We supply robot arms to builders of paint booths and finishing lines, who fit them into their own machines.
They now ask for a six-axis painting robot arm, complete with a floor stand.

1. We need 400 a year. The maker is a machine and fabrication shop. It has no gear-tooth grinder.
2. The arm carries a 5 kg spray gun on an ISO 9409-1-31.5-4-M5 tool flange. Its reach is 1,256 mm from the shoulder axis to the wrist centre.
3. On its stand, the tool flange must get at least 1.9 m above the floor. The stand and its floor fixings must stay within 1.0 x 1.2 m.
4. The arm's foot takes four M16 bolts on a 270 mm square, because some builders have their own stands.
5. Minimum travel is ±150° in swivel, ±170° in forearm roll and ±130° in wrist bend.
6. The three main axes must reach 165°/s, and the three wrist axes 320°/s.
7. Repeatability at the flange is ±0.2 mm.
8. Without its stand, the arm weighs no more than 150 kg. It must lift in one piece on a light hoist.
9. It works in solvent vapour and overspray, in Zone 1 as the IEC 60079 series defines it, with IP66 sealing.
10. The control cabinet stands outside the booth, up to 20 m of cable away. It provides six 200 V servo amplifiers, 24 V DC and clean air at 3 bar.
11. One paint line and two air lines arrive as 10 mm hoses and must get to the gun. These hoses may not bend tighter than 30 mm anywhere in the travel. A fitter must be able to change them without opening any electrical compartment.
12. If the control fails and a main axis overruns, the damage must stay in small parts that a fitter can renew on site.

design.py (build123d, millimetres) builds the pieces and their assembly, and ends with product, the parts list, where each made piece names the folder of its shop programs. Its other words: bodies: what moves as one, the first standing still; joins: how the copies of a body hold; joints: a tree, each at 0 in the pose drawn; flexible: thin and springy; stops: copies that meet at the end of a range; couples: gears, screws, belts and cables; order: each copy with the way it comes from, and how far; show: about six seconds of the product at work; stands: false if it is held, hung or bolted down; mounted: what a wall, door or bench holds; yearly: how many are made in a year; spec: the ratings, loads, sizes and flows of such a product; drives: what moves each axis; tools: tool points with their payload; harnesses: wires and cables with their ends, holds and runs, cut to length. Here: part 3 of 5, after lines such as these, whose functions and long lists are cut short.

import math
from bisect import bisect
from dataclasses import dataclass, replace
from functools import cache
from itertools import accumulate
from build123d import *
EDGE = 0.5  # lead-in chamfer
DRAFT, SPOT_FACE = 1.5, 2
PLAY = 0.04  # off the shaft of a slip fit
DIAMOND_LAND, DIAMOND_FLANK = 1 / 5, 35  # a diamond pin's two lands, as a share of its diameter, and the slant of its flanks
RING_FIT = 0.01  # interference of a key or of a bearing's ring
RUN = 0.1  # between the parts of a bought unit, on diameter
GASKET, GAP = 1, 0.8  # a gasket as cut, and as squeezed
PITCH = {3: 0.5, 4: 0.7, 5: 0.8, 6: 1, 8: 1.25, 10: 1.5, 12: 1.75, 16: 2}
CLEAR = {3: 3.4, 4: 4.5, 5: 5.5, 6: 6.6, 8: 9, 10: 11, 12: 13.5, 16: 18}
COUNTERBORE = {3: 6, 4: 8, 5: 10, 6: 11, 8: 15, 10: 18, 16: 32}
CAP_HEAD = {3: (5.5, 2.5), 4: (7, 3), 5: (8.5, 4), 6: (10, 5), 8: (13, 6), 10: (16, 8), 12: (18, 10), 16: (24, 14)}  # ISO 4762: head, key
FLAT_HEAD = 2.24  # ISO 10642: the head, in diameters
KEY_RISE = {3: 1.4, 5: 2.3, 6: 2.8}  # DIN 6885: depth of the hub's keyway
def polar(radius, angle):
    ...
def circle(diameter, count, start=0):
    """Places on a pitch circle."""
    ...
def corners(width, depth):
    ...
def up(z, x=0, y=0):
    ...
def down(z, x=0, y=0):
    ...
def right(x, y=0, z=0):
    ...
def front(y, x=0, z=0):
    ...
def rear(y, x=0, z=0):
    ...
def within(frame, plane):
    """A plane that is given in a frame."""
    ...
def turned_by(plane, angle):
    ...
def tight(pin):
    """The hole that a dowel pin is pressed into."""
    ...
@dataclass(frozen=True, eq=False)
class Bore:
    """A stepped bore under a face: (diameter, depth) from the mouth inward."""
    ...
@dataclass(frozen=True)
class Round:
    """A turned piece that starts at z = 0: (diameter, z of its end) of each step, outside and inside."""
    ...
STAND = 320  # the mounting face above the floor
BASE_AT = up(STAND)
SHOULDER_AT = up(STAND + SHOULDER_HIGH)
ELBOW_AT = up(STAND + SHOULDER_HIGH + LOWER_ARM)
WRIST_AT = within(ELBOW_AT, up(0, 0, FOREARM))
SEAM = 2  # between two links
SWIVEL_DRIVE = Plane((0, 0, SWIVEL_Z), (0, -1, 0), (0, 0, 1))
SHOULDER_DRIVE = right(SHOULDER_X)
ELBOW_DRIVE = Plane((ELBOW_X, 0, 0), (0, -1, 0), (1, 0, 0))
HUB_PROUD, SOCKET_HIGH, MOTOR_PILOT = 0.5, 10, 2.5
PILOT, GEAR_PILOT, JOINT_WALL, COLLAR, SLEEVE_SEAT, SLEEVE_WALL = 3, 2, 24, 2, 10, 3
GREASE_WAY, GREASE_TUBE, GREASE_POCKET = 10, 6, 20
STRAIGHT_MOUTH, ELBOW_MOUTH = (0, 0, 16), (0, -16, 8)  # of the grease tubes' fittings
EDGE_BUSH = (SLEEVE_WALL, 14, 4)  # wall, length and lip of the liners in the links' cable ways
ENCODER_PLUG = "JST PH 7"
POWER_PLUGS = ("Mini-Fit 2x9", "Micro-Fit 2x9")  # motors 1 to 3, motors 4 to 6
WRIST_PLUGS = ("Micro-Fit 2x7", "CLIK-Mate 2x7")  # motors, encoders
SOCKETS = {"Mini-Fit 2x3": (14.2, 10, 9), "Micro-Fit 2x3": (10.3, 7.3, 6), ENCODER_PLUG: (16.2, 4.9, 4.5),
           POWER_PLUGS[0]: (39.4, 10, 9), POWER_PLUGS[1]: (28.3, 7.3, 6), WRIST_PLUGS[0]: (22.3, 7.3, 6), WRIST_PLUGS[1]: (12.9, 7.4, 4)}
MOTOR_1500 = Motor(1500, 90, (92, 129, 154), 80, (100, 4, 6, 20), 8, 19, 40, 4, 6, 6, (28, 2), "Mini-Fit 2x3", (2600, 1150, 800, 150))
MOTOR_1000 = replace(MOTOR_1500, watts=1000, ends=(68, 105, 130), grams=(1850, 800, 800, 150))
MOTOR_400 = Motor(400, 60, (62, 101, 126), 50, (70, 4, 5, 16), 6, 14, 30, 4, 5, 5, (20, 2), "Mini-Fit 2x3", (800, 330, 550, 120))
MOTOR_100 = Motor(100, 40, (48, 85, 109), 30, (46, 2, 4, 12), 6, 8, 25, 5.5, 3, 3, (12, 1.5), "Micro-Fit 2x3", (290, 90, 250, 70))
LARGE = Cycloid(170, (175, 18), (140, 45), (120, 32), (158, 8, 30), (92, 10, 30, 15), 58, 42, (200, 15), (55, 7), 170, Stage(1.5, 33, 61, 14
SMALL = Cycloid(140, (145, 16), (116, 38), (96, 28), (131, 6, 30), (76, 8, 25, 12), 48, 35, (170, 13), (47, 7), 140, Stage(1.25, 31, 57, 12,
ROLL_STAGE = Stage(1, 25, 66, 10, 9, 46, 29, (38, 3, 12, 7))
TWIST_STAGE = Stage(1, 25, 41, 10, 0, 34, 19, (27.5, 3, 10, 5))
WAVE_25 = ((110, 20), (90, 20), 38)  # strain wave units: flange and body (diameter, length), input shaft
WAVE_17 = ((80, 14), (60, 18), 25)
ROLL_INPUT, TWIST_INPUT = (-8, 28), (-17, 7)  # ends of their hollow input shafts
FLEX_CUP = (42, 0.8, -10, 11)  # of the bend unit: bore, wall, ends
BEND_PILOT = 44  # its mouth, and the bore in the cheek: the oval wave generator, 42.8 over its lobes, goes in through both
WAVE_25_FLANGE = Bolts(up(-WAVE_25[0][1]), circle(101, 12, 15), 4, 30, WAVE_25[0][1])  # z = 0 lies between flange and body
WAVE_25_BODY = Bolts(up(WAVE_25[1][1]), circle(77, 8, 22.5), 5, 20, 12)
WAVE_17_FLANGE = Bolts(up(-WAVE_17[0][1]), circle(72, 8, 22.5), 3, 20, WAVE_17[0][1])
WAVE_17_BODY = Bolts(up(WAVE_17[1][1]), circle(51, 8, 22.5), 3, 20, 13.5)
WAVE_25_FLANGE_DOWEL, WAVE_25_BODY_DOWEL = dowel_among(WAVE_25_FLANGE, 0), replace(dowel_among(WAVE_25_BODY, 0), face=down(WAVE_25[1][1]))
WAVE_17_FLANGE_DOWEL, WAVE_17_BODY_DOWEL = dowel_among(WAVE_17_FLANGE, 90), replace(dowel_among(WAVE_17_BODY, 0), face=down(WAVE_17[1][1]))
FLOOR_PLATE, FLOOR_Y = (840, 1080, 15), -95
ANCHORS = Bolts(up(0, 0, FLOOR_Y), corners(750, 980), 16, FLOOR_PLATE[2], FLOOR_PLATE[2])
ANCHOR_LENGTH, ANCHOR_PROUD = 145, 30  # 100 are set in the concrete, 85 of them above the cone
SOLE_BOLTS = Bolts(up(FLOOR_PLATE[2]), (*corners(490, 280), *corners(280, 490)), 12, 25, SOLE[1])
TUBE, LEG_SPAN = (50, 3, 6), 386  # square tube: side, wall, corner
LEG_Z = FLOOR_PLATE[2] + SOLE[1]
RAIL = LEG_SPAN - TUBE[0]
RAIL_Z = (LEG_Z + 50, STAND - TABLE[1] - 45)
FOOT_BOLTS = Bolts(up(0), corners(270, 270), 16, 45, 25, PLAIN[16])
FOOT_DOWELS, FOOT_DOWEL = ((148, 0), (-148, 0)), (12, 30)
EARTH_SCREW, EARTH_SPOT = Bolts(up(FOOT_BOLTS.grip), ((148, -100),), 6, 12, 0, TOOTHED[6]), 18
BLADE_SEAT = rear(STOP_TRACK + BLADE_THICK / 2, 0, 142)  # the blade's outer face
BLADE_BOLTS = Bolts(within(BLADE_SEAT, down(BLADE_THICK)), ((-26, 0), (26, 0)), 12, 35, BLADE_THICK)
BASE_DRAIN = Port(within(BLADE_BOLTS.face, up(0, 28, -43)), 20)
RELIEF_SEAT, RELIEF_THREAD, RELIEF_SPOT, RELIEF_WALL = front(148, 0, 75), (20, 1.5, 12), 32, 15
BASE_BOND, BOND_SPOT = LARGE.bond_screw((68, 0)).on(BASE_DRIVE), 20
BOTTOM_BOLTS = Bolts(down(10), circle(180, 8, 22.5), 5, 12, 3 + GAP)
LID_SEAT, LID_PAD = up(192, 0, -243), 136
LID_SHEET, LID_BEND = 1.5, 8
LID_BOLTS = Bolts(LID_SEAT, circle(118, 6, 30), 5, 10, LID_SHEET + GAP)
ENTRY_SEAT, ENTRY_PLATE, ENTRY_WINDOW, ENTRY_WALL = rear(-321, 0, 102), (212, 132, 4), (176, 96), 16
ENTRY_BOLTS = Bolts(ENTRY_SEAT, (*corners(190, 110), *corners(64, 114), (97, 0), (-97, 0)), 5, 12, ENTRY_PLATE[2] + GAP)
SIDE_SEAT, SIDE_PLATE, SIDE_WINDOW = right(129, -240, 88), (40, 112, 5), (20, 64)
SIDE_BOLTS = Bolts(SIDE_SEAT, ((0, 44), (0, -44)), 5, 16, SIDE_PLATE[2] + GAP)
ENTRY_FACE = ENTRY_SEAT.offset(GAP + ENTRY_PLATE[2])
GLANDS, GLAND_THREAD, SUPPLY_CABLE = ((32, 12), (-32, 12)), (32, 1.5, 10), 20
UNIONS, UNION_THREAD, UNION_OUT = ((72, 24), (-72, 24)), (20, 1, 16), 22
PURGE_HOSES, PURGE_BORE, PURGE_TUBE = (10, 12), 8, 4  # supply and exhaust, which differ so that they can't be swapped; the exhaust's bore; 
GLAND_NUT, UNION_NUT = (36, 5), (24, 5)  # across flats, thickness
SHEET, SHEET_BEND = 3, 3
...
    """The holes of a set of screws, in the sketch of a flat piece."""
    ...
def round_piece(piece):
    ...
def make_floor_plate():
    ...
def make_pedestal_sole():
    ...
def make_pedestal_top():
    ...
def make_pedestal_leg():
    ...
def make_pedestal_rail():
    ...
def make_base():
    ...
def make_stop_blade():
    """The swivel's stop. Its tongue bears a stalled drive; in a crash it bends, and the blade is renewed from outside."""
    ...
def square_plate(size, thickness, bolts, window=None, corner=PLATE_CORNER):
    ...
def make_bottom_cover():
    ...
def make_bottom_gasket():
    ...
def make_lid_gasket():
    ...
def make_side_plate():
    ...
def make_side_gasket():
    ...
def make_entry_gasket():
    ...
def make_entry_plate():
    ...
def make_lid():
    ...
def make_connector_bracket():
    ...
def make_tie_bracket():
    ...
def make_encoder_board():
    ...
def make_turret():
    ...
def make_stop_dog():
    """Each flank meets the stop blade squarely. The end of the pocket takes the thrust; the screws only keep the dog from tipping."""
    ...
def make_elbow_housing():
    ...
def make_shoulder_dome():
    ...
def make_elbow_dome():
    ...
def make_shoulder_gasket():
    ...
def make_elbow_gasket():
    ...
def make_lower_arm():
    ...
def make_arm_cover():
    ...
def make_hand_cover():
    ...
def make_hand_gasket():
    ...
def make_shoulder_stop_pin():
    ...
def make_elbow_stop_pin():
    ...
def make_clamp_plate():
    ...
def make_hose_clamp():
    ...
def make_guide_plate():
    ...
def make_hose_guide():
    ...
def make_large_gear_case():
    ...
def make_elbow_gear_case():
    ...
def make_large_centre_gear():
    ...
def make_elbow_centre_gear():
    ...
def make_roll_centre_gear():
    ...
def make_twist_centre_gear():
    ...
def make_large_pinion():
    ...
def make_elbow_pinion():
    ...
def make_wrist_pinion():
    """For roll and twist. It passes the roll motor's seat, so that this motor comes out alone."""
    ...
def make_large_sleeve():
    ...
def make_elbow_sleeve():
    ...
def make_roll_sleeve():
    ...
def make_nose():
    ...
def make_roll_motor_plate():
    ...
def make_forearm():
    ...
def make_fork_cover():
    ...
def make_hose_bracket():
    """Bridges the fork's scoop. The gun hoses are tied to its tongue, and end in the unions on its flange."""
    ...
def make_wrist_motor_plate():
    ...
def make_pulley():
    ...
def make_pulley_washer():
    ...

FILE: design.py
# ================================================================ wrist
@cache
def wrist_skin():
    """As cast: the side and front faces still have their stock."""
    inner, tail, high = WRIST_CHEEK
    with BuildPart() as skin:
        with BuildSketch(up(0, HEAD_X + 2, HEAD_Y[0] - 1)):
            Rectangle(HEAD[0] + 4, HEAD_Y[1] - HEAD_Y[0] + 4, align=(Align.CENTER, Align.MIN))
        extrude(amount=HEAD[1] / 2, both=True, taper=DRAFT)
        fillet(skin.edges().filter_by(Axis.Y).filter_by(lambda e: abs(e.center().Z) > 1), HEAD_CORNER)
        with BuildPart() as cheek:
            with BuildSketch(up(0, inner, tail)):
                RectangleRounded(WRIST_SIDE + 3 - inner, HEAD_Y[1] - tail - 2, 8, align=Align.MIN)
            extrude(amount=high, both=True, taper=DRAFT)
            fillet(cheek.edges().filter_by(lambda e: abs(e.center().Z) > high - 1), 5)
        revolved([(0, CUP_END + 3), (CUP - 5, CUP_END), (CUP, CUP_END - 5), (CUP, -WRIST_SIDE - 2), (0, -WRIST_SIDE - 5)], right(0))
    return skin.part


def make_wrist_body():
    with BuildPart() as body:
        add(wrist_skin())
        for bore in (CUP_BORE, TRUNNION_BORE, CARTRIDGE_BORE):
            split(bisect_by=bore.face, keep=Keep.BOTTOM)
            bored(bore)
        bored(TWIST_GEAR_BORE)
        grooved(CAP_RING)
        grooved(TRUNNION_RING)
        disc(CIRCLIP[1], 0, CIRCLIP_GROOVE, CIRCLIP_AT, mode=Mode.SUBTRACT)
        with BuildSketch(TAIL_SEAT):
            Rectangle(2 * TAIL_COVER[0], 2 * TAIL_COVER[1])
        extrude(amount=3, mode=Mode.SUBTRACT)
        holes(TAIL_SEAT, [(0, 0)], (TAIL_HOLE[0], 0, -TAIL_HOLE[1]))
        for bolts in (WAVE_17_FLANGE.on(BEND_DRIVE), TRUNNION_BOLTS.on(TRUNNION_AT), CAP_BOLTS, TAIL_BOLTS):
            tapped(bolts)
        pinned(WAVE_17_FLANGE_DOWEL.on(BEND_DRIVE))
        pinned(TRUNNION_DOWEL.on(TRUNNION_AT))
        ported(CUP_PORT)
        notched(CUP_NOTCH)
        tapped(CARTRIDGE_SCREW, through=12)
        holes(front(HEAD_Y[1]), CAP_DOWELS, (tight(CAP_DOWEL[0]), 0, -CAP_DIAMOND.deep))
    return body.part


@cache
def cap_skin():
    with BuildPart() as skin:
        with BuildSketch(CAP_BOLTS.face):
            RectangleRounded(*HEAD, HEAD_CORNER)
        extrude(amount=HEAD_Y[2] - HEAD_Y[1], taper=DRAFT)
        fillet(skin.edges().group_by(Axis.Y)[-1], 3)
    return skin.part


def make_wrist_cap():
    with BuildPart() as cap:
        add(cap_skin())
        bored(CAP_BORE)
        bored(CAP_RELIEF)
        cleared(CAP_BOLTS, 10)
        tapped(WAVE_17_FLANGE.on(TWIST_DRIVE), through=8)
        pinned(WAVE_17_FLANGE_DOWEL.on(TWIST_DRIVE))
        notched(CAP_NOTCH)
        holes(front(HEAD_Y[1]), CAP_DOWELS, (CAP_DOWEL[0], 0, CAP_DOWEL[1] / 2))
    return cap.part


def make_trunnion():
    with BuildPart() as trunnion:
        turned(TRUNNION)
        cleared(TRUNNION_BOLTS, 5)
        slipped(TRUNNION_DOWEL)
    return trunnion.part


def make_bend_bearing_housing():
    with BuildPart() as housing:
        turned(BEND_HOUSING)
        cleared(replace(WAVE_17_BODY, face=up(BEND_HOUSING.length - WAVE_17_BODY.grip)))
        pinned(HOUSING_DOWEL, through=BEND_HOUSING.length)
    return housing.part


def make_bearing_cartridge():
    return round_piece(CARTRIDGE)


def make_bearing_spacer():
    return round_piece(SHAFT_SPACER)


def make_tail_cover():
    return square_plate(TAIL_COVER, TAIL_COVER[2], TAIL_BOLTS, corner=5)


def make_wrist_shaft():
    with BuildPart() as shaft:
        turned(WRIST_SHAFT)
        with BuildSketch(right(MOTOR_100.shaft / 2, 0, SHAFT_KEY_Z - SHAFT_START)):
            SlotOverall(SHAFT_KEY[1], SHAFT_KEY[0] - RING_FIT, rotation=90)
        extrude(amount=-SHAFT_KEY[2], mode=Mode.SUBTRACT)
        holes(right(0), [(0, MITRE_PIN_Z - SHAFT_START)], (MITRE_PIN[0], -5, 5))
        tapped(replace(MOTOR_100.end_bolt, face=up(WRIST_SHAFT.length)))
    return shaft.part


def make_tool_flange():
    with BuildPart() as flange:
        turned(TOOL_FLANGE)
        cleared(TOOL_FLANGE_BOLTS, 5)
        pinned(TOOL_FLANGE_DOWEL, through=TOOL_FLANGE.length)
        notched(TOOL_NOTCH)
        tapped(TOOL_HOLES, through=TOOL_FLANGE.length)
        holes(TOOL_HOLES.face, [TOOL_PIN[2]], (TOOL_PIN[0], 0, -TOOL_PIN[1]))
    return flange.part


def make_wrist_liner():
    return round_piece(LINER)


# ================================================================ bought parts
def hexagon(across, z0, z1, mode=Mode.ADD):
    extrude(Face(Wire.make_polygon([(*p, z0) for p in circle(across / math.cos(math.pi / 6), 6)])), z1 - z0, dir=(0, 0, 1), mode=mode)


@cache
def make_screw(d, length, washer):
    """ISO 4762."""
    head, key = CAP_HEAD[d]
    with BuildPart() as screw:
        disc(d, washer.thick - length, 0)
        disc(head, 0, washer.thick + d)
        if washer.thick:
            disc(washer.outside, 0, washer.thick)
        hexagon(key, washer.thick + d / 2, washer.thick + d, Mode.SUBTRACT)
    return screw.part


def make_accessory_screw():
    """ISO 7380, on its washer."""
    washer = ACCESSORY_SCREWS.washer
    with BuildPart() as screw:
        disc(14, 0, washer.thick + 4.4)
        fillet(screw.edges().group_by(Axis.Z)[-1], 3.5)
        disc(washer.outside, 0, washer.thick)
        disc(ACCESSORY_SCREWS.d, washer.thick - ACCESSORY_SCREWS.length, 0)
        hexagon(5, washer.thick + 1, washer.thick + 4.4, Mode.SUBTRACT)
    return screw.part


def make_lock_nut(thread, across, thick):
    with BuildPart() as nut:
        hexagon(across, 0, thick)
        disc(thread[0], 0, thick, mode=Mode.SUBTRACT)
    return nut.part


def make_set_screw(bolts):
    """ISO 4026, or a taper plug."""
    with BuildPart() as screw:
        disc(bolts.d, -bolts.length, 0)
        chamfer(screw.edges().group_by(Axis.Z)[0], 0.6)
        hexagon(bolts.d / 2, -0.39 * bolts.length, 0, Mode.SUBTRACT)
    return screw.part


def make_diamond_pin(dowel):
    """A round shank, and a head that bears on two lands only. Along x, its hole may lie 0.1 nearer to the pilot or further from it"""
    radius, high = (dowel.d - PLAY) / 2, dowel.length - dowel.deep
    land, slant = DIAMOND_LAND * dowel.d / 2, math.tan(math.radians(DIAMOND_FLANK))
    point = math.sqrt(radius ** 2 - land ** 2) + land / slant
    with BuildPart() as pin:
        turned(Round(((dowel.d, dowel.deep), (2 * radius, dowel.length)), (), EDGE))
        with BuildSketch(up(dowel.deep)):
            Circle(dowel.d)
            Polygon((point * slant, 0), (0, point), (-point * slant, 0), (0, -point), mode=Mode.SUBTRACT)
        extrude(amount=high, mode=Mode.SUBTRACT)
    return pin.part


def make_thread_plug():
    head, high, length = LIFT_PLUG
    with BuildPart() as plug:
        disc(head, 0, high)
        fillet(plug.edges().group_by(Axis.Z)[-1], high / 2)
        disc(LIFT_HOLES[0].d, -length, 0)
        hexagon(6, -3, high, Mode.SUBTRACT)
    return plug.part


def make_flat_screw(bolts):
    """ISO 10642."""
    shank, head = bolts.d / 2, FLAT_HEAD * bolts.d / 2
    with BuildPart() as screw:
        revolved([(0, 0), (head, 0), (shank, shank - head), (shank, -bolts.length), (0, -bolts.length)])
        hexagon(2.5, -1.8, 0, Mode.SUBTRACT)
    return screw.part


def make_circlip():
    """DIN 472, as fitted."""
    bore, outside, thick = CIRCLIP
    eyes = [polar(bore / 2 - 0.3, angle) for angle in (-30, 30)]
    with BuildPart() as clip:
        with BuildSketch():
            Circle(outside / 2)
            Circle(bore / 2, mode=Mode.SUBTRACT)
            Polygon((0, 0), polar(outside, -25), polar(outside, 25), align=None, mode=Mode.SUBTRACT)
            with Locations(*eyes):
                Circle(2.4)
                Circle(1, mode=Mode.SUBTRACT)
        extrude(amount=thick)
    return clip.part


def make_anchor():
    with BuildPart() as anchor:
        disc(ANCHORS.d, -ANCHORS.length, ANCHOR_PROUD)
        disc(30, 0, 3)
        hexagon(24, 3, 17)
    return anchor.part


@cache
def make_ring(bore, outside, width):
    """A washer, spacer or bearing ring; without a bore, a pin."""
    with BuildPart() as ring:
        disc(outside, 0, width, bore=bore)
    return ring.part


def make_inner_ring(bore, outside, width):
    return make_ring(bore, bore + 0.32 * (outside - bore), width)


def make_outer_ring(bore, outside, width):
    return make_ring(bore + 0.32 * (outside - bore) + RUN, outside, width)


def make_seal(shaft, outside, width):
    """A rotary lip seal as fitted: case, web and lip."""
    r0, r1, t = shaft / 2, outside / 2, min(width / 7, 1)
    with BuildPart() as seal:
        revolved([(r0 + t, 0), (r1, 0), (r1, width), (r1 - 1.5 * t, width), (r1 - 1.5 * t, 2 * t), (r0 + 2.5 * t, 2 * t), (r0 + 2 * t, width - t), (r0, width - t), (r0, width - 2 * t)])
    return seal.part


def make_o_ring(ring):
    line = ring.line()
    with BuildPart() as cord:
        with BuildSketch(Plane(line @ 0, z_dir=line % 0)):
            Circle(ring.cord / 2)
        sweep(path=line)
    return cord.part


def make_edge_bush(hole, wall, length, lip):
    """Lines the mouth of a cable way, where the harness turns."""
    with BuildPart() as bush:
        disc(hole, -length, 0)
        disc(hole + 2 * lip, 0, lip)
        disc(hole - 2 * wall, -length, lip, mode=Mode.SUBTRACT)
        fillet(bush.edges().group_by(Axis.Z)[-1].sort_by(SortBy.RADIUS)[0], lip)
    return bush.part


def socket(mouth, plug):
    """A socket on a motor's +y side."""
    wide, high, deep = SOCKETS[plug]
    with Locations(front(mouth.Y, mouth.X, mouth.Z)):
        Box(wide + 3, high + 3, SOCKET_HIGH + 2, align=(Align.CENTER, Align.CENTER, Align.MAX))
        Box(wide, high, deep, align=(Align.CENTER, Align.CENTER, Align.MAX), mode=Mode.SUBTRACT)


def motor_section(motor):
    """The square frame, with a flute at each corner for the screws."""
    with BuildSketch(mode=Mode.PRIVATE) as frame:
        Rectangle(motor.side, motor.side)
        flute = COUNTERBORE[motor.bolts.d] / 2 + 0.5
        middle = abs(motor.bolts.spots[0][0]) + 2 * flute
        with Locations(*corners(2 * middle, 2 * middle)):
            RectangleRounded(6 * flute, 6 * flute, flute, mode=Mode.SUBTRACT)
    return frame.sketch.face()


def make_stator(motor):
    with BuildPart() as stator:
        with BuildSketch():
            RectangleRounded(motor.side, motor.side, 3)
            punched(motor.bolts)
        extrude(amount=motor.flange)
        extrude(motor_section(motor), motor.ends[0])
        disc(motor.pilot - PLAY, -MOTOR_PILOT, 0)
        socket(motor.sockets[0], motor.plug)
        disc(motor.shaft + 4 + RUN, -MOTOR_PILOT, motor.ends[0], mode=Mode.SUBTRACT)
        disc(motor.side / 2 + 1, 10 - RUN, motor.ends[0] - 10 + RUN, mode=Mode.SUBTRACT)
    return stator.part


def make_rotor(motor):
    with BuildPart() as rotor:
        disc(motor.shaft + 4, -motor.neck, motor.ends[1] + 8)
        disc(motor.side / 2, 10, motor.ends[0] - 10)
        disc(motor.side * 0.6, motor.ends[0] + 8, motor.ends[0] + 12)  # brake disc
        disc(motor.shaft - 0.02, -motor.reach, -motor.neck)
        with Locations(up(1 - motor.reach)):
            Box(motor.shaft / 2 + KEY_RISE[motor.key] - 0.2, motor.key - 0.02, motor.hub - 4, align=(Align.MIN, Align.CENTER, Align.MIN))
        tapped(motor.end_bolt)
    return rotor.part


def make_brake(motor):
    with BuildPart() as brake:
        extrude(up(motor.ends[0]) * motor_section(motor), motor.ends[1] - motor.ends[0])
        disc(motor.shaft + 5, *motor.ends[:2], mode=Mode.SUBTRACT)
        disc(motor.side * 0.6 + 1, motor.ends[0] + 7.8, motor.ends[0] + 12.2, mode=Mode.SUBTRACT)
    return brake.part


def make_encoder(motor):
    with BuildPart() as encoder:
        extrude(up(motor.ends[1]) * motor_section(motor), motor.ends[2] - motor.ends[1])
        socket(motor.sockets[1], ENCODER_PLUG)
        disc(motor.shaft + 5, motor.ends[1], motor.ends[1] + 9, mode=Mode.SUBTRACT)
    return encoder.part


def cycloid_carrier(drive, grow=0, mode=Mode.ADD):
    disc(drive.output[0] - PLAY + grow, -drive.output[1], drive.body[1] - 6 + grow, mode=mode)
    disc(drive.output[0] + 8 + grow, -8 - grow / 2, 16 + grow / 2, mode=mode)


def make_cycloid_case(drive):
    with BuildPart() as case:
        disc(drive.flange[0], -drive.flange[1], 0)
        disc(drive.body[0] - PLAY, 0, drive.body[1])
        cycloid_carrier(drive, RUN, Mode.SUBTRACT)
        disc(drive.stage.spigot - PLAY + RUN, 0, drive.body[1], mode=Mode.SUBTRACT)
        cleared(drive.case_bolts)
        tapped(drive.lid_bolts)
        slipped(drive.case_dowel)
    return case.part


def cycloid_crank(drive, grow=0, mode=Mode.ADD):
    disc(drive.shaft + grow, SLEEVE_SEAT + 2 - drive.output[1] - grow / 2, drive.body[1], mode=mode)
    disc(drive.shaft + 8 + grow, -grow / 2, 20 + grow / 2, mode=mode)


def sleeve_seat(stage, face):
    """Where a cable sleeve sits in an output flange."""
    holes(face, [(0, 0)], (stage.hollow + 6.4, 0, -COLLAR), (stage.hollow, -COLLAR, -SLEEVE_SEAT - 4))


def make_cycloid_output(drive):
    with BuildPart() as output:
        cycloid_carrier(drive)
        cycloid_crank(drive, RUN, Mode.SUBTRACT)
        sleeve_seat(drive.stage, drive.output_bolts.face)
        tapped(drive.output_bolts)
        slipped(drive.output_dowel)
    return output.part


def gear_spigot(stage, at):
    """The end of a hollow input shaft, under its centre gear."""
    disc(stage.spigot - PLAY, GEAR_PILOT - 9, GEAR_PILOT, at)
    disc(stage.hollow, -200, GEAR_PILOT, at, mode=Mode.SUBTRACT)
    tapped(stage.bolts.on(at), through=9)


def make_cycloid_input(drive):
    with BuildPart() as shaft:
        cycloid_crank(drive)
        gear_spigot(drive.stage, up(drive.gear_z))
    return shaft.part


def wave_generator(unit, ends, grow=0, mode=Mode.ADD):
    disc(unit[2] + grow, ends[0] - grow / 2, ends[1] + grow / 2, mode=mode)
    disc(unit[2] + 12 + grow, 1 - grow / 2, 6 + grow / 2, mode=mode)


def wave_race(unit, grow=0, mode=Mode.ADD):
    """The inner ring of the crossed-roller bearing, which reaches into the flange."""
    disc(unit[1][0] - 10 + grow, -3, RUN, mode=mode)
    disc(unit[1][0] - 2 + grow, -7 - grow / 2, -2 + grow / 2, mode=mode)


def make_wave_flange(unit, ends, bolts, dowel, stage=None):
    """The flexspline's side of a strain wave unit."""
    with BuildPart() as flange:
        disc(unit[0][0] - PLAY, -unit[0][1], 0)
        wave_race(unit, RUN, Mode.SUBTRACT)
        wave_generator(unit, ends, RUN, Mode.SUBTRACT)
        cleared(bolts)
        slipped(dowel)
        if stage:
            sleeve_seat(stage, down(-unit[0][1]))
    return flange.part


def make_wave_body(unit, ends, bolts, dowel, stage=None):
    """The circular spline's side."""
    diameter, length = unit[1]
    with BuildPart() as body:
        disc(diameter - PLAY, RUN, length)
        wave_race(unit)
        wave_generator(unit, ends, RUN, Mode.SUBTRACT)
        tapped(bolts)
        slipped(dowel)
        if stage:
            sleeve_seat(stage, up(length))
    return body.part


def make_wave_input(unit, ends, at, stage):
    with BuildPart() as shaft:
        wave_generator(unit, ends)
        gear_spigot(stage, at)
    return shaft.part


def make_bend_flexspline():
    bore, wall, floor, lip = FLEX_CUP
    with BuildPart() as cup:
        disc(WAVE_17[0][0] - PLAY, -WAVE_17[0][1], 0)
        wave_race(WAVE_17, RUN, Mode.SUBTRACT)
        disc(bore + 2 * wall, floor, lip)
        disc(bore, floor, lip, mode=Mode.SUBTRACT)
        cleared(WAVE_17_FLANGE)
        slipped(WAVE_17_FLANGE_DOWEL)
    return cup.part


def make_bend_circular_spline():
    bore, wall, floor, lip = FLEX_CUP
    with BuildPart() as body:
        disc(WAVE_17[1][0] - PLAY, RUN, WAVE_17[1][1], bore=bore)
        wave_race(WAVE_17)
        disc(bore + 2 * wall + RUN, floor, lip + 1, mode=Mode.SUBTRACT)
        bored(Bore(WAVE_17_BODY.face, ((BEND_PILOT, WAVE_17[1][1] - lip),)))
        grooved(BEND_RING)
        tapped(WAVE_17_BODY)
        slipped(WAVE_17_BODY_DOWEL)
    return body.part


def make_bend_wave_generator():
    """The oval cam and its bearing are drawn round, at their mean diameter"""
    with BuildPart() as cam:
        disc(FLEX_CUP[0] - RUN, SHAFT_START, MITRE_PIN_Z - 2, bore=MOTOR_100.shaft)
        disc(MITRE_HUB, SHAFT_START, MITRE_BACK, bore=MOTOR_100.shaft)
        holes(right(0), [(0, MITRE_PIN_Z)], (MITRE_PIN[0], -MITRE_HUB, MITRE_HUB))
    return cam.part


def make_mitre_gear(turn):
    """A stock mitre gear; its cone's apex is the origin. turn: of the teeth against the pin hole."""
    pitch, m = MITRE_MODULE * MITRE_TEETH / 2, MITRE_MODULE
    cone = pitch * math.sqrt(2)
    back = Plane((pitch, 0, pitch), (1, 0, -1), (1, 0, 1))
    tip, root = back.from_local_coords((0.9 * m, 0)), back.from_local_coords((-1.6 * m, 0))
    toe = 1 - MITRE_FACE / cone
    flank = [(-1.25 * m, 0.45 * m), (-0.5 * m, 0.68 * m), (0, 0.84 * m), (0.5 * m, 1.08 * m), (1.2 * m, 1.5 * m)]
    heel = [back.from_local_coords(p) for p in (*flank, *((x, -y) for x, y in flank[::-1]))]
    gap = Solid.make_loft([Wire.make_polygon([p * share for p in heel]) for share in (toe - 0.1, 1.1)], ruled=True)
    with BuildPart() as gear:
        revolved([(4, root.Z * toe), (root.X * toe, root.Z * toe), (tip.X * toe, tip.Z * toe), (tip.X, tip.Z), (root.X, root.Z), (MITRE_HUB / 2, root.Z), (MITRE_HUB / 2, MITRE_BACK), (4, MITRE_BACK)])
        add([Rot(0, 0, turn + 360 * k / MITRE_TEETH) * gap for k in range(MITRE_TEETH)], mode=Mode.SUBTRACT)
        holes(right(0), [(0, MITRE_PIN_Z)], (MITRE_PIN[0], -MITRE_HUB, MITRE_HUB))
    return gear.part


def make_key():
    with BuildPart() as key:
        with BuildSketch(right(MOTOR_100.shaft / 2 - SHAFT_KEY[2], 0, SHAFT_KEY_Z)):
            SlotOverall(SHAFT_KEY[1], SHAFT_KEY[0], rotation=90)
        extrude(amount=SHAFT_KEY[0])
    return key.part


def make_belt():
    """The belt's back; its teeth, which lie in the pulleys' grooves, are left off"""
    with BuildPart() as belt:
        with BuildSketch(up(0, BELT_SPAN / 2)):
            SlotCenterToCenter(BELT_SPAN, PULLEY.outside[2][0] + 2 * BELT[1])
            SlotCenterToCenter(BELT_SPAN, PULLEY.outside[2][0], mode=Mode.SUBTRACT)
        extrude(amount=BELT[0])
    return belt.part


def make_gland():
    with BuildPart() as gland:
        disc(GLAND_THREAD[0], -GLAND_THREAD[2], 52)
        hexagon(41, 0, 9)
        disc(38, 9, 22)
        hexagon(41, 22, 42)
        disc(SUPPLY_CABLE, -GLAND_THREAD[2], 52, mode=Mode.SUBTRACT)
    return gland.part


def make_union(thread, nut, hose, inner_tube):
    with BuildPart() as union:
        disc(thread[0], -thread[2], 0)
        disc(max(thread[0], hose + 6), 0, UNION_OUT)
        hexagon(nut[0], 0, 8)
        disc(hose, 0, UNION_OUT, mode=Mode.SUBTRACT)
        disc(inner_tube, -thread[2], 0, mode=Mode.SUBTRACT)
    return union.part


def make_purge_nozzle():
    port, _, high = NOZZLE_PORT
    with BuildPart() as nozzle:
        disc(NOZZLE.d, -NOZZLE.length, 0)
        hexagon(10, 0, high - 3)
        disc(9, port, 8, right(0, 0, high), bore=PURGE_TUBE)
    return nozzle.part


def make_relief_valve():
    with BuildPart() as valve:
        disc(RELIEF_THREAD[0], -RELIEF_THREAD[2], 0)
        hexagon(27, 0, 9)
        disc(26, 9, 26)
        chamfer(valve.edges().group_by(Axis.Z)[-1], 2)
        disc(12, -RELIEF_THREAD[2], 6, mode=Mode.SUBTRACT)
        holes(up(26), circle(14, 6), (4, 0, -10))
    return valve.part


def make_grease_fitting(mouth):
    """Straight, or an elbow if its mouth lies off the thread's axis."""
    plug, (_, reach, high) = BASE_DRAIN.plug, mouth
    with BuildPart() as fitting:
        disc(plug.d, -plug.length, 0)
        hexagon(10, 0, 5)
        disc(10, 5, high)
        if reach:
            disc(11, reach, 6, front(0, 0, high))
        disc(3, -plug.length, high, mode=Mode.SUBTRACT)
        disc(GREASE_TUBE, 0, min(reach, -10), rear(reach, 0, high) if reach else up(high), mode=Mode.SUBTRACT)
    return fitting.part


def make_connector_block(size, plugs, rows, bolts, air=None):
    with BuildPart() as block:
        Box(*size, align=(Align.CENTER, Align.CENTER, Align.MIN))
        Box(size[0] + 20, size[1], bolts.grip, align=(Align.CENTER, Align.CENTER, Align.MIN))
        for plug, z in zip(plugs, rows):
            wide, high, deep = SOCKETS[plug]
            with Locations(*[(0, way * (size[1] - deep) / 2, z) for way in (1, -1)]):
                Box(wide, deep, high, mode=Mode.SUBTRACT)
        if air:
            disc(PURGE_TUBE, -size[1], size[1], front(0, 0, air), mode=Mode.SUBTRACT)
        cleared(replace(bolts, face=up(0)))
    return block.part


def make_battery():
    with BuildPart() as pack:
        Box(*BATTERY, align=(Align.CENTER, Align.CENTER, Align.MIN))
        fillet(pack.edges().filter_by(Axis.X).group_by(Axis.Z)[-1], 3)
    return pack.part


def make_battery_holder():
    with BuildPart() as holder:
        Box(*BATTERY_HOLDER, align=(Align.CENTER, Align.CENTER, Align.MIN))
        Box(12, BATTERY_HOLDER[1] + 22, BATTERY_BOLTS.grip, align=(Align.CENTER, Align.CENTER, Align.MIN))
        with Locations(up(BATTERY_BOLTS.grip)):
            Box(*BATTERY, align=(Align.CENTER, Align.CENTER, Align.MIN), mode=Mode.SUBTRACT)
        cleared(replace(BATTERY_BOLTS, face=up(0)))
    return holder.part


# ================================================================ where things stand
SWIVEL, SHOULDER, ELBOW = within(SHOULDER_AT, SWIVEL_DRIVE), within(SHOULDER_AT, SHOULDER_DRIVE), within(ELBOW_AT, ELBOW_DRIVE)
ROLL, BEND, TWIST = within(ELBOW_AT, ROLL_DRIVE), within(WRIST_AT, BEND_DRIVE), within(WRIST_AT, TWIST_DRIVE)
LARGE_DRIVES = (SWIVEL, SHOULDER)
ROLL_LID = ROLL.offset(ROLL_PLATE_Z)
BELTS = [within(ELBOW_AT, seat) for seat in BELT_SEATS]
SWIVEL_MOTOR, SHOULDER_MOTOR, ELBOW_MOTOR = within(SWIVEL, LARGE.motor_face), within(SHOULDER, LARGE.motor_face), within(ELBOW, SMALL.motor_face)
SHOULDER_STATOR = turned_by(SHOULDER_MOTOR, 180)
LARGE_MOTORS = (SWIVEL_MOTOR, SHOULDER_MOTOR)
SMALL_MOTORS = [within(ROLL_LID, ROLL_MOTOR_FACE), *(within(within(belt, up(0, BELT_SPAN)), WRIST_MOTOR_FACE) for belt in BELTS)]  # roll, twist, bend
SHAFTS = [within(WRIST_AT, at) for at in (CROSS_SHAFT_AT, PINION_SHAFT_AT, BEND_SHAFT_AT)]
PULLEY_SHAFTS = [*SMALL_MOTORS[1:], *(within(at, down(HUB_Z - MOTOR_100.neck)) for at in SHAFTS[::2])]  # each as a motor's face
PINION_SHAFTS = [SMALL_MOTORS[0], within(SHAFTS[1], down(HUB_Z - MOTOR_100.neck))]
ENTRY, SHELF_FRAME, CLAMP_FRAME = within(BASE_AT, ENTRY_FACE), within(BASE_AT, SHELF_AT), within(SHOULDER_AT, CLAMP_AT)
SMALL_STATORS = [turned_by(SMALL_MOTORS[0], 180), *SMALL_MOTORS[1:]]
TIE_FRAMES = (SWIVEL.offset(LARGE.lid_z), ROLL_LID.offset(ROLL_PLATE.length), within(ELBOW, ELBOW_TIE))
MAIN_DRIVES = ((LARGE, SWIVEL), (LARGE, SHOULDER), (SMALL, ELBOW))
RISERS, FEEDS = [drive.grease_riser.on(at).face for drive, at in MAIN_DRIVES], [drive.grease_feed.on(at).face for drive, at in MAIN_DRIVES]
GREASE_PLUGS = [BASE_DRAIN.on(BASE_AT), *(port.on(SHOULDER_AT) for port in (*TURRET_INLETS, *ARM_OUTLETS)), ELBOW_INLET.on(ELBOW_AT), CUP_PORT.on(WRIST_AT)]
POWER_BLOCK, WRIST_BLOCK = within(SHELF_FRAME, COUPLER_BOLTS.face), within(ROLL_LID, WRIST_COUPLER_BOLTS.face)
SUPPORT = within(ELBOW_AT, CHEEK_BORES[0].face.offset(-SUPPORT_BEARING[2]))
BATTERY_FRAME = within(SHELF_FRAME, BATTERY_BOLTS.face.offset(BATTERY_BOLTS.grip))
COVER_SEATS = [within(ELBOW_AT, seat) for seat in FORK_SEATS]
BRIDGE_FRAME = within(ELBOW_AT, BRIDGE_SEAT)
TONGUE_FRAME = within(BRIDGE_FRAME, TONGUE_AT)
GUN_FRAMES = [within(within(BRIDGE_FRAME, BULKHEAD_FACE), up(0, *spot)) for spot in GUN_UNIONS]

SCREWS = {
    "Pedestal bolt": (SOLE_BOLTS, [Plane.XY]),
    "Foot bolt": (FOOT_BOLTS, [BASE_AT]),
    "Earth screw": (EARTH_SCREW, [BASE_AT]),
    "Base bond screw": (BASE_BOND, [BASE_AT]),
    "Arm bond screw": (ARM_BOND, [SHOULDER_AT]),
    "Turret bond screw": (TURRET_BOND, [SHOULDER_AT]),
    "Elbow bond screw": (ELBOW_BOND, [ELBOW_AT]),
    "Fork bond screw": (FORK_BOND, [ELBOW_AT]),
    "Blade bolt": (BLADE_BOLTS, [BASE_AT]),
    "Dog bolt": (DOG_BOLTS, [within(SHOULDER_AT, DOG_AT)]),
    "Bottom cover screw": (BOTTOM_BOLTS, [BASE_AT]),

    "Lid screw": (LID_BOLTS, [BASE_AT]),
    "Entry plate screw": (ENTRY_BOLTS, [BASE_AT]),
    "Side plate screw": (SIDE_BOLTS, [BASE_AT]),
    "Board screw": (BOARD_BOLTS, [SHELF_FRAME]),
    "Connector screw": (COUPLER_BOLTS, [SHELF_FRAME]),
    "Battery screw": (BATTERY_BOLTS, [SHELF_FRAME]),
    "Tie bracket screw": (TIE_BOLTS, TIE_FRAMES),
    "Large case bolt": (LARGE.case_bolts, LARGE_DRIVES),
    "Large output bolt": (LARGE.output_bolts, LARGE_DRIVES),
    "Large gear screw": (LARGE.stage.bolts, [at.offset(LARGE.gear_z) for at in LARGE_DRIVES]),
    "Large gear case screw": (LARGE.lid_bolts, LARGE_DRIVES),
    "Large motor screw": (LARGE.motor.bolts, LARGE_MOTORS),
    "Large end screw": (LARGE.motor.end_bolt, LARGE_MOTORS),
    "Elbow case bolt": (SMALL.case_bolts, [ELBOW]),
    "Elbow output bolt": (SMALL.output_bolts, [ELBOW]),
    "Elbow gear screw": (SMALL.stage.bolts, [ELBOW.offset(SMALL.gear_z)]),
    "Elbow gear case screw": (SMALL.lid_bolts, [ELBOW]),
    "Elbow motor screw": (SMALL.motor.bolts, [ELBOW_MOTOR]),
    "Elbow end screw": (SMALL.motor.end_bolt, [ELBOW_MOTOR]),
    "Shoulder dome screw": (SHOULDER_DOME_BOLTS, [SHOULDER_AT]),
    "Arm cover screw": (ARM_COVER_BOLTS, [SHOULDER_AT]),
    "Clamp plate screw": (CLAMP_PLATE_BOLTS, [SHOULDER_AT]),
    "Clamp screw": (CLAMP_BOLTS, [SHOULDER_AT]),
    "Elbow dome screw": (ELBOW_DOME_BOLTS, [ELBOW_AT]),
    "Guide screw": (GUIDE_BOLTS, [ELBOW_AT]),
    "Pad screw": (PAD_SCREWS, [ELBOW_AT]),
    "Nose bolt": (NOSE_BOLTS, [ELBOW_AT]),
    "Roll flange screw": (WAVE_25_FLANGE, [ROLL]),
    "Roll body screw": (WAVE_25_BODY, [ROLL]),
    "Roll gear screw": (ROLL_STAGE.bolts, [ROLL.offset(ROLL_GEAR_Z)]),
    "Roll plate screw": (ROLL_PLATE_BOLTS, [ROLL_LID]),
    "Wrist connector screw": (WRIST_COUPLER_BOLTS, [ROLL_LID]),
    "Small motor screw": (MOTOR_100.bolts, SMALL_MOTORS),
    "Small end screw": (MOTOR_100.end_bolt, PULLEY_SHAFTS + PINION_SHAFTS),
    "Motor plate screw": (MOTOR_PLATE_BOLTS, BELTS),
    "Fork cover screw": (FORK_COVER_BOLTS, COVER_SEATS),
    "Hose bracket screw": (BRIDGE_BOLTS, [ELBOW_AT]),
    "Wrist flange screw": (WAVE_17_FLANGE, [BEND, TWIST]),
    "Bend body screw": (WAVE_17_BODY, [BEND]),
    "Trunnion screw": (TRUNNION_BOLTS, [within(WRIST_AT, TRUNNION_AT)]),
    "Twist gear screw": (TWIST_STAGE.bolts, [within(WRIST_AT, TWIST_GEAR_AT)]),
    "Wrist cap screw": (CAP_BOLTS, [WRIST_AT]),
    "Tail cover screw": (TAIL_BOLTS, [WRIST_AT]),
    "Tool flange screw": (TOOL_FLANGE_BOLTS, [within(WRIST_AT, TOOL_FLANGE_AT)]),
}
DOWELS = {
    "Case dowel": [*(drive.case_dowel.on(at) for drive, at in MAIN_DRIVES), NOSE_DOWEL.on(ELBOW_AT)],
    "Output dowel": [drive.output_dowel.on(at) for drive, at in MAIN_DRIVES],
    "Wrist dowel": [WAVE_25_BODY_DOWEL.on(ROLL), WAVE_25_FLANGE_DOWEL.on(ROLL), WAVE_17_FLANGE_DOWEL.on(BEND), TRUNNION_DOWEL.on(within(WRIST_AT, TRUNNION_AT)),
                    WAVE_17_FLANGE_DOWEL.on(TWIST), TOOL_FLANGE_DOWEL.on(within(WRIST_AT, TOOL_FLANGE_AT))],
    "Bend dowel": [BEND_DOWEL.on(BEND)],
    "Cap diamond pin": [CAP_DIAMOND.on(WRIST_AT)],
}


def dowels(name):
    return [pin.place * Pos(0, 0, -pin.deep) * make_diamond_pin(pin) for pin in DOWELS[name]]


def screws(name):
    bolts, frames = SCREWS[name]
    return [place * make_screw(bolts.d, bolts.length, bolts.washer) for frame in frames for place in bolts.on(frame).places(bolts.grip)]


def placed(piece, frames, plane=Plane.XY):
    """A copy on the same plane of each frame."""
    return [within(frame, plane).location * piece for frame in frames]


def in_groove(ring, frame):
    return within(frame, ring.face.offset(-ring.depth / 2))


def hub_end(motor):
    """Where a pinion or pulley ends on a motor's shaft."""
    return -motor.reach - HUB_PROUD


if __name__ == "__main__":
    assembly = Compound(children=[
        Location() * make_floor_plate(),  # Floor plate-1
        *placed(make_anchor(), map(Plane, ANCHORS.places(ANCHORS.grip))),  # Floor anchor
        Pos(0, 0, FLOOR_PLATE[2]) * make_pedestal_sole(),  # Pedestal sole-1
        *placed(make_pedestal_leg(), [turned_by(up(LEG_Z), 90 * k) for k in range(4)], up(0, -LEG_SPAN / 2, -LEG_SPAN / 2)),  # Pedestal leg
        *placed(make_pedestal_rail(), [turned_by(up(z), 90 * k) for z in RAIL_Z for k in range(4)], front(-RAIL / 2, -LEG_SPAN / 2)),  # Pedestal rail
        BASE_AT.location * make_pedestal_top(),  # Pedestal top-1
        *placed(make_ring(0, *FOOT_DOWEL), [up(STAND - FOOT_DOWEL[1] / 2 - 2, x, y) for x, y in FOOT_DOWELS]),  # Foot dowel
        BASE_AT.location * make_base(),  # Base-1
        within(BASE_AT, BLADE_SEAT).location * make_stop_blade(),  # Stop blade-1
        within(BASE_AT, RELIEF_SEAT).location * make_relief_valve(),  # Relief valve-1
        within(BASE_AT, BOTTOM_BOLTS.face).location * make_bottom_gasket(),  # Bottom gasket-1
        within(BASE_AT, BOTTOM_BOLTS.face.offset(GAP)).location * make_bottom_cover(),  # Bottom cover-1
        within(BASE_AT, LID_SEAT).location * make_lid_gasket(),  # Lid gasket-1
        within(BASE_AT, LID_SEAT.offset(GAP + LID_SHEET)).location * make_lid(),  # Lid-1
        within(BASE_AT, SIDE_SEAT).location * make_side_gasket(),  # Side gasket-1
        within(BASE_AT, SIDE_SEAT.offset(GAP)).location * make_side_plate(),  # Side plate-1
        within(BASE_AT, ENTRY_SEAT).location * make_entry_gasket(),  # Entry gasket-1
        within(BASE_AT, ENTRY_SEAT.offset(GAP)).location * make_entry_plate(),  # Entry plate-1
        *placed(make_gland(), [within(ENTRY, up(0, x, y)) for x, y in GLANDS]),  # Cable gland
        within(ENTRY, up(0, *UNIONS[0])).location * make_union(UNION_THREAD, UNION_NUT, PURGE_HOSES[0], PURGE_TUBE),  # Supply union-1
        within(ENTRY, up(0, *UNIONS[1])).location * make_union(UNION_THREAD, UNION_NUT, PURGE_HOSES[1], PURGE_BORE),  # Exhaust union-1
        *placed(make_lock_nut(GLAND_THREAD, *GLAND_NUT), [within(ENTRY, down(-ENTRY_PLATE[2], x, y)) for x, y in GLANDS]),  # Gland nut
        *placed(make_lock_nut(UNION_THREAD, *UNION_NUT), [within(ENTRY, down(-ENTRY_PLATE[2], x, y)) for x, y in UNIONS]),  # Union nut
        SHELF_FRAME.location * make_connector_bracket(),  # Connector bracket-1
        *placed(make_ring(3.2, 6, BOARD_LIFT), map(Plane, BOARD_BOLTS.on(SHELF_FRAME).places())),  # Board spacer
        within(SHELF_FRAME, BOARD_BOLTS.face.offset(BOARD_LIFT)).location * make_encoder_board(),  # Encoder board-1
        POWER_BLOCK.location * make_connector_block(COUPLER, POWER_PLUGS, COUPLER_ROWS, COUPLER_BOLTS),  # Power connector-1
        within(SHELF_FRAME, BATTERY_BOLTS.face).location * make_battery_holder(),  # Battery holder-1
        BATTERY_FRAME.location * make_battery(),  # Battery pack-1
        *placed(make_tie_bracket(), TIE_FRAMES),  # Tie bracket
        SHOULDER_AT.location * make_turret(),  # Turret-1
        within(SHOULDER_AT, DOG_AT).location * make_stop_dog(),  # Stop dog-1
        *placed(make_thread_plug(), [Plane(place) for pair in LIFT_HOLES for place in pair.on(SHOULDER_AT).places()]),  # Lifting plug
        within(SHOULDER_AT, TURRET_SEAT).location * make_shoulder_gasket(),  # Shoulder gasket-1
        within(SHOULDER_AT, TURRET_SEAT.offset(GAP)).location * make_shoulder_dome(),  # Shoulder dome-1
        *placed(make_set_screw(BASE_DRAIN.plug), [port.face for port in GREASE_PLUGS]),  # Grease plug
        *placed(make_grease_fitting(STRAIGHT_MOUTH), RISERS),  # Straight fitting
        *placed(make_grease_fitting(ELBOW_MOUTH), FEEDS),  # Angle fitting
        *placed(make_edge_bush(LARGE.sleeve, *EDGE_BUSH), LARGE_DRIVES, LARGE.hub_back),  # Large edge bush
        *placed(make_o_ring(LARGE.o_ring), [in_groove(LARGE.o_ring, at) for at in LARGE_DRIVES]),  # Large O-ring
        *placed(make_cycloid_case(LARGE), LARGE_DRIVES),  # Large reducer case
        *placed(make_cycloid_output(LARGE), LARGE_DRIVES),  # Large reducer output
        *placed(make_cycloid_input(LARGE), LARGE_DRIVES),  # Large reducer input
        *placed(make_seal(LARGE.flange[0], *LARGE.joint_seal), LARGE_DRIVES, down(-SEAM)),  # Large joint seal
        *placed(make_large_sleeve(), LARGE_DRIVES, up(-LARGE.output[1])),  # Large sleeve
        *placed(make_large_centre_gear(), LARGE_DRIVES, up(LARGE.gear_z)),  # Large centre gear
        *placed(make_large_gear_case(), LARGE_DRIVES),  # Large gear case
        *placed(make_seal(LARGE.sleeve, *LARGE.sleeve_seal), LARGE_DRIVES, LARGE.gear_bore.face.offset(-LARGE.gear_bore.steps[2][1])),  # Large sleeve seal
        *placed(make_large_pinion(), LARGE_MOTORS, up(hub_end(LARGE.motor))),  # Large pinion
        *placed(make_ring(CLEAR[6], *LARGE.motor.washer), LARGE_MOTORS, down(hub_end(LARGE.motor))),  # Large end washer
        SWIVEL_MOTOR.location * make_stator(MOTOR_1000),  # Swivel motor-1
        SWIVEL_MOTOR.location * make_rotor(MOTOR_1000),  # Swivel rotor-1
        SWIVEL_MOTOR.location * make_brake(MOTOR_1000),  # Swivel brake-1
        SWIVEL_MOTOR.location * make_encoder(MOTOR_1000),  # Swivel encoder-1
        SHOULDER_STATOR.location * make_stator(MOTOR_1500),  # Shoulder motor-1
        SHOULDER_MOTOR.location * make_rotor(MOTOR_1500),  # Shoulder rotor-1
        SHOULDER_STATOR.location * make_brake(MOTOR_1500),  # Shoulder brake-1
        SHOULDER_STATOR.location * make_encoder(MOTOR_1500),  # Shoulder encoder-1
        SHOULDER_AT.location * make_lower_arm(),  # Lower arm-1
        in_groove(ARM_RING.on(ARM_SEAT), SHOULDER_AT).location * make_o_ring(ARM_RING),  # Arm O-ring-1
        within(SHOULDER_AT, ARM_SEAT).location * make_arm_cover(),  # Arm cover-1
        *placed(make_accessory_screw(), [Plane(place) for bolts in (ACCESSORY_SCREWS, SPARE_SCREWS) for place in bolts.on(SHOULDER_AT).places()]),  # Accessory screw
        within(SHOULDER_AT, HAND_SEAT).location * make_hand_gasket(),  # Hand gasket-1
        within(SHOULDER_AT, HAND_SEAT.offset(GAP)).location * make_hand_cover(),  # Hand cover-1
        *placed(make_flat_screw(HAND_BOLTS), map(Plane, HAND_BOLTS.on(SHOULDER_AT).places(HAND_BOLTS.grip))),  # Hand cover screw
        within(SHOULDER_AT, SHOULDER_STOP.root).location * make_shoulder_stop_pin(),  # Shoulder stop pin-1
        within(SHOULDER_AT, SHOULDER_STOP.tip).location * make_ring(*SHOULDER_STOP.bush),  # Shoulder buffer-1
        within(SHOULDER_AT, ELBOW_STOP.root).location * make_elbow_stop_pin(),  # Elbow stop pin-1
        within(SHOULDER_AT, ELBOW_STOP.tip).location * make_ring(*ELBOW_STOP.bush),  # Elbow buffer-1
        within(ELBOW, SMALL.hub_back).location * make_edge_bush(SMALL.sleeve, *EDGE_BUSH),  # Elbow edge bush-1
        within(SHOULDER_AT, CLAMP_SEAT).location * make_clamp_plate(),  # Clamp plate-1
        *placed(make_hose_clamp(), [CLAMP_FRAME, within(CLAMP_FRAME, down(2 * CLAMP[2]))]),  # Hose clamp
        ELBOW_AT.location * make_elbow_housing(),  # Elbow housing-1
        within(ELBOW_AT, ELBOW_SEAT).location * make_elbow_gasket(),  # Elbow gasket-1
        within(ELBOW_AT, ELBOW_SEAT.offset(GAP)).location * make_elbow_dome(),  # Elbow dome-1
        within(ELBOW_AT, GUIDE_SEAT).location * make_guide_plate(),  # Guide plate-1
        within(ELBOW_AT, GUIDE_SEAT.offset(GUIDE_PLATE[2])).location * make_hose_guide(),  # Hose guide-1
        in_groove(SMALL.o_ring, ELBOW).location * make_o_ring(SMALL.o_ring),  # Elbow O-ring-1
        ELBOW.location * make_cycloid_case(SMALL),  # Elbow reducer case-1
        ELBOW.location * make_cycloid_output(SMALL),  # Elbow reducer output-1
        ELBOW.location * make_cycloid_input(SMALL),  # Elbow reducer input-1
        within(ELBOW, down(-SEAM)).location * make_seal(SMALL.flange[0], *SMALL.joint_seal),  # Elbow joint seal-1
        ELBOW.offset(-SMALL.output[1]).location * make_elbow_sleeve(),  # Elbow sleeve-1
        ELBOW.offset(SMALL.gear_z).location * make_elbow_centre_gear(),  # Elbow centre gear-1
        ELBOW.location * make_elbow_gear_case(),  # Elbow gear case-1
        within(ELBOW, SMALL.gear_bore.face.offset(-SMALL.gear_bore.steps[2][1])).location * make_seal(SMALL.sleeve, *SMALL.sleeve_seal),  # Elbow sleeve seal-1
        ELBOW_MOTOR.offset(hub_end(MOTOR_400)).location * make_elbow_pinion(),  # Elbow pinion-1
        within(ELBOW_MOTOR, down(hub_end(MOTOR_400))).location * make_ring(CLEAR[5], *MOTOR_400.washer),  # Elbow end washer-1
        ELBOW_MOTOR.location * make_stator(MOTOR_400),  # Elbow motor-1
        ELBOW_MOTOR.location * make_rotor(MOTOR_400),  # Elbow rotor-1
        ELBOW_MOTOR.location * make_brake(MOTOR_400),  # Elbow brake-1
        ELBOW_MOTOR.location * make_encoder(MOTOR_400),  # Elbow encoder-1
        ELBOW_AT.location * make_nose(),  # Nose-1
        in_groove(NOSE_RING, ELBOW_AT).location * make_o_ring(NOSE_RING),  # Nose O-ring-1
        ROLL.location * make_wave_body(WAVE_25, ROLL_INPUT, WAVE_25_BODY, WAVE_25_BODY_DOWEL),  # Roll circular spline-1
        ROLL.location * make_wave_flange(WAVE_25, ROLL_INPUT, WAVE_25_FLANGE, WAVE_25_FLANGE_DOWEL, ROLL_STAGE),  # Roll flexspline-1
        ROLL.location * make_wave_input(WAVE_25, ROLL_INPUT, up(ROLL_GEAR_Z), ROLL_STAGE),  # Roll wave generator-1
        within(ELBOW_AT, rear(NOSE_TIP)).location * make_seal(WAVE_25[0][0], *ROLL_SEAL),  # Roll joint seal-1
        ROLL.offset(-WAVE_25[0][1]).location * make_roll_sleeve(),  # Roll sleeve-1
        ROLL.offset(ROLL_SLEEVE.length - WAVE_25[0][1]).location * make_edge_bush(*ROLL_BUSH),  # Roll edge bush-1
        ROLL.offset(ROLL_GEAR_Z).location * make_roll_centre_gear(),  # Roll centre gear-1
        ROLL_LID.location * make_roll_motor_plate(),  # Roll motor plate-1
        WRIST_BLOCK.location * make_connector_block(WRIST_COUPLER, WRIST_PLUGS, WRIST_COUPLER_ROWS, WRIST_COUPLER_BOLTS, WRIST_COUPLER_AIR),  # Wrist connector-1
        within(ROLL_LID, down(ROLL_SLEEVE_SEAL[1])).location * make_seal(ROLL_SLEEVE.outside[2][0], *ROLL_SLEEVE_SEAL),  # Roll sleeve seal-1
        *placed(make_wrist_pinion(), PINION_SHAFTS, up(hub_end(MOTOR_100))),  # Wrist pinion
        *placed(make_ring(CLEAR[3], *MOTOR_100.washer), PINION_SHAFTS, down(hub_end(MOTOR_100))),  # Small end washer
        *placed(make_stator(MOTOR_100), SMALL_STATORS),  # Wrist motor
        *placed(make_rotor(MOTOR_100), SMALL_MOTORS),  # Wrist rotor
        *placed(make_brake(MOTOR_100), SMALL_STATORS),  # Wrist brake
        *placed(make_encoder(MOTOR_100), SMALL_STATORS),  # Wrist encoder
        ELBOW_AT.location * make_forearm(),  # Forearm-1
        in_groove(ROLL_RING, ELBOW_AT).location * make_o_ring(ROLL_RING),  # Roll O-ring-1
        NOZZLE.on(ELBOW_AT).places()[0] * make_purge_nozzle(),  # Purge nozzle-1
        *placed(make_o_ring(FORK_RING), [in_groove(FORK_RING, seat) for seat in COVER_SEATS]),  # Fork O-ring
        *placed(make_fork_cover(), COVER_SEATS),  # Fork cover
        BRIDGE_FRAME.location * make_hose_bracket(),  # Hose bracket-1
        GUN_FRAMES[1].location * make_union(GUN_THREAD, GUN_NUT, HOSE, WHIPS[1]),  # Wide gun union-1
        *placed(make_union(GUN_THREAD, GUN_NUT, HOSE, WHIPS[0]), GUN_FRAMES[::2]),  # Narrow gun union
        *placed(make_lock_nut(GUN_THREAD, *GUN_NUT), GUN_FRAMES, down(-SHEET)),  # Gun union nut
        *placed(make_wrist_motor_plate(), BELTS, up(0, BELT_SPAN)),  # Wrist motor plate
        *placed(make_pulley(), PULLEY_SHAFTS, down(-MOTOR_100.neck)),  # Pulley
        *placed(make_pulley_washer(), PULLEY_SHAFTS, down(hub_end(MOTOR_100))),  # Pulley washer
        *placed(make_belt(), BELTS, up(MOTOR_100.neck + PULLEY.outside[1][1] + 1)),  # Toothed belt
        WRIST_AT.location * make_wrist_body(),  # Wrist body-1
        in_groove(CAP_RING, WRIST_AT).location * make_o_ring(CAP_RING),  # Cap O-ring-1
        in_groove(TRUNNION_RING, WRIST_AT).location * make_o_ring(TRUNNION_RING),  # Trunnion O-ring-1
        in_groove(BEND_RING, BEND).location * make_o_ring(BEND_RING),  # Bend O-ring-1
        within(WRIST_AT, TWIST_GEAR_BORE.face.offset(-TWIST_GEAR_BORE.steps[1][1])).location * make_seal(*LINER_SEAL),  # Liner seal-1
        BEND.location * make_bend_circular_spline(),  # Bend circular spline-1
        BEND.location * make_bend_flexspline(),  # Bend flexspline-1
        SHAFTS[2].location * make_bend_wave_generator(),  # Bend wave generator-1
        SHAFTS[2].offset(MITRE_BACK).location * make_bend_bearing_housing(),  # Bend bearing housing-1
        *placed(make_seal(WAVE_17[1][0], *WRIST_SEAL), [within(within(WRIST_AT, bore.face), down(0)) for bore in (CUP_BORE, CAP_BORE)]),  # Wrist seal
        within(WRIST_AT, TRUNNION_AT).location * make_trunnion(),  # Trunnion-1
        SUPPORT.offset(-SUPPORT_SEAL[2]).location * make_seal(*SUPPORT_SEAL),  # Support seal-1
        SUPPORT.location * make_inner_ring(*SUPPORT_BEARING),  # Support bearing inner-1
        SUPPORT.location * make_outer_ring(*SUPPORT_BEARING),  # Support bearing outer-1
        SHAFTS[1].offset(MITRE_BACK).location * make_bearing_cartridge(),  # Bearing cartridge-1
        CARTRIDGE_SCREW.on(WRIST_AT).places()[0] * make_set_screw(CARTRIDGE_SCREW),  # Cartridge screw-1
        *placed(make_ring(*MITRE_SHIM), [SHAFTS[1].offset(z) for z in (MITRE_BACK - MITRE_SHIM[2], HUB_Z)]),  # Mitre shim
        within(WRIST_AT, CIRCLIP_AT).location * make_circlip(),  # Cartridge circlip-1
        within(WRIST_AT, TAIL_SEAT).location * make_tail_cover(),  # Tail cover-1
        *placed(make_bearing_spacer(), SHAFTS, up(MITRE_BACK + SHAFT_BEARING[2])),  # Bearing spacer
        *placed(make_wrist_shaft(), SHAFTS, up(SHAFT_START)),  # Wrist shaft
        *placed(make_inner_ring(*SHAFT_BEARING), [at.offset(z) for at in SHAFTS for z in SHAFT_BEARING_Z]),  # Shaft bearing inner
        *placed(make_outer_ring(*SHAFT_BEARING), [at.offset(z) for at in SHAFTS for z in SHAFT_BEARING_Z]),  # Shaft bearing outer
        SHAFTS[0].location * make_mitre_gear(0),  # Driving mitre gear-1
        SHAFTS[1].location * make_mitre_gear(180 / MITRE_TEETH),  # Driven mitre gear-1
        *placed(make_ring(0, *MITRE_PIN), SHAFTS, right(-MITRE_PIN[1] / 2, 0, MITRE_PIN_Z)),  # Mitre pin
        *placed(make_key(), SHAFTS),  # Shaft key
        within(WRIST_AT, TWIST_GEAR_AT).location * make_twist_centre_gear(),  # Twist centre gear-1
        WRIST_AT.location * make_wrist_cap(),  # Wrist cap-1
        within(WRIST_AT, CAP_DIAMOND.face.offset(-CAP_DIAMOND.deep)).location * make_ring(0, *CAP_DOWEL),  # Cap dowel-1
        TWIST.location * make_wave_flange(WAVE_17, TWIST_INPUT, WAVE_17_FLANGE, WAVE_17_FLANGE_DOWEL),  # Twist flexspline-1

        TWIST.location * make_wave_body(WAVE_17, TWIST_INPUT, WAVE_17_BODY, WAVE_17_BODY_DOWEL, TWIST_STAGE),  # Twist circular spline-1
        TWIST.location * make_wave_input(WAVE_17, TWIST_INPUT, down(TWIST_GEAR_AT.origin.Y - TWIST_DRIVE.origin.Y), TWIST_STAGE),  # Twist wave generator-1
        within(TWIST, down(WAVE_17[1][1])).location * make_wrist_liner(),  # Wrist liner-1
        within(WRIST_AT, TOOL_FLANGE_AT).location * make_tool_flange(),  # Tool flange-1
        *dowels("Case dowel"),  # Case dowel
        *dowels("Output dowel"),  # Output dowel
        *dowels("Wrist dowel"),  # Wrist dowel
        *dowels("Bend dowel"),  # Bend dowel
        *dowels("Cap diamond pin"),  # Cap diamond pin
        *screws("Pedestal bolt"),  # Pedestal bolt
        *screws("Foot bolt"),  # Foot bolt
        *screws("Earth screw"),  # Earth screw
        *screws("Base bond screw"),  # Base bond screw
        *screws("Arm bond screw"),  # Arm bond screw
        *screws("Turret bond screw"),  # Turret bond screw
        *screws("Elbow bond screw"),  # Elbow bond screw
        *screws("Fork bond screw"),  # Fork bond screw
        *screws("Blade bolt"),  # Blade bolt
        *screws("Dog bolt"),  # Dog bolt
        *screws("Bottom cover screw"),  # Bottom cover screw
        *screws("Lid screw"),  # Lid screw
        *screws("Entry plate screw"),  # Entry plate screw
        *screws("Side plate screw"),  # Side plate screw
        *screws("Board screw"),  # Board screw
        *screws("Connector screw"),  # Connector screw
        *screws("Battery screw"),  # Battery screw
        *screws("Tie bracket screw"),  # Tie bracket screw
        *screws("Large case bolt"),  # Large case bolt
        *screws("Large output bolt"),  # Large output bolt
        *screws("Large gear screw"),  # Large gear screw
        *screws("Large gear case screw"),  # Large gear case screw
        *screws("Large motor screw"),  # Large motor screw
        *screws("Large end screw"),  # Large end screw
        *screws("Elbow case bolt"),  # Elbow case bolt
        *screws("Elbow output bolt"),  # Elbow output bolt
        *screws("Elbow gear screw"),  # Elbow gear screw
        *screws("Elbow gear case screw"),  # Elbow gear case screw
        *screws("Elbow motor screw"),  # Elbow motor screw
        *screws("Elbow end screw"),  # Elbow end screw
        *screws("Shoulder dome screw"),  # Shoulder dome screw
        *screws("Arm cover screw"),  # Arm cover screw
        *screws("Clamp plate screw"),  # Clamp plate screw
        *screws("Clamp screw"),  # Clamp screw
        *screws("Elbow dome screw"),  # Elbow dome screw
        *screws("Guide screw"),  # Guide screw
        *screws("Pad screw"),  # Pad screw
        *screws("Nose bolt"),  # Nose bolt
        *screws("Roll flange screw"),  # Roll flange screw
        *screws("Roll body screw"),  # Roll body screw
        *screws("Roll gear screw"),  # Roll gear screw
        *screws("Roll plate screw"),  # Roll plate screw
        *screws("Wrist connector screw"),  # Wrist connector screw
        *screws("Small motor screw"),  # Small motor screw
        *screws("Small end screw"),  # Small end screw
        *screws("Motor plate screw"),  # Motor plate screw
        *screws("Fork cover screw"),  # Fork cover screw
        *screws("Hose bracket screw"),  # Hose bracket screw
        *screws("Wrist flange screw"),  # Wrist flange screw
        *screws("Bend body screw"),  # Bend body screw
        *screws("Trunnion screw"),  # Trunnion screw
        *screws("Twist gear screw"),  # Twist gear screw
        *screws("Wrist cap screw"),  # Wrist cap screw
        *screws("Tail cover screw"),  # Tail cover screw
        *screws("Tool flange screw"),  # Tool flange screw
    ])


# ================================================================ the product
BLUE, BLACK = "#0a48c0 paint", "black paint"
CAST, BILLET, STEEL, STAINLESS, GEAR_STEEL, ACETAL = "aluminium A356", "aluminium 6061-T6", "mild steel S235", "stainless steel 304", "case-hardening steel 16MnCr5", "acetal (POM)"
ALLOY_STEEL, CHROME_STEEL, DUCTILE_STEEL, LIGHT_SHEET = "alloy steel 42CrMo4", "stainless steel 420", "structural steel S355", "aluminium 5052-H32"
X, Y, Z = Vector(1, 0, 0), Vector(0, 1, 0), Vector(0, 0, 1)


def xyz(v):
    return [round(c, 3) for c in Vector(v)]


def made(material, finish, *names):
    return {name: {"folder": name.lower().replace(" ", "_"), "material": material, "finish": finish} for name in names}


def bought(name, finish, material, grams, *sets):
    threads = [{"male": False, "d": b.d, "pitch": PITCH[b.d], "from": xyz(p), "to": xyz(q)} for b in sets for p, q in zip(b.points(), b.points(-b.thread))]
    return {"bought": name, "finish": finish, "material": material, "grams": grams, **({"threads": threads} if threads else {})}


def stud(d, pitch, length):
    return {"threads": [{"male": True, "d": d, "pitch": pitch, "from": [0, 0, 0], "to": [0, 0, -length]}]}


def screw_piece(bolts, kind="socket head screw"):
    d, length, washer = bolts.d, bolts.length, bolts.washer
    if not washer.thick:
        return {"bought": f"ISO4762 M{d}x{length}"}
    grams = round((d * d * (length + 2 * d) + washer.outside ** 2 * washer.thick) / 170)
    return bought(f"{kind} M{d} x {length} with {washer.name}", "zinc steel", "steel", grams) | stud(d, PITCH[d], length - washer.thick)


def lock_nut(thread, size, grams):
    d, pitch, _ = thread
    return bought(f"lock nut M{d} x {pitch}", "nickel", "brass", grams) | {"threads": [{"male": False, "d": d, "pitch": pitch, "from": [0, 0, 0], "to": [0, 0, size[1]]}]}
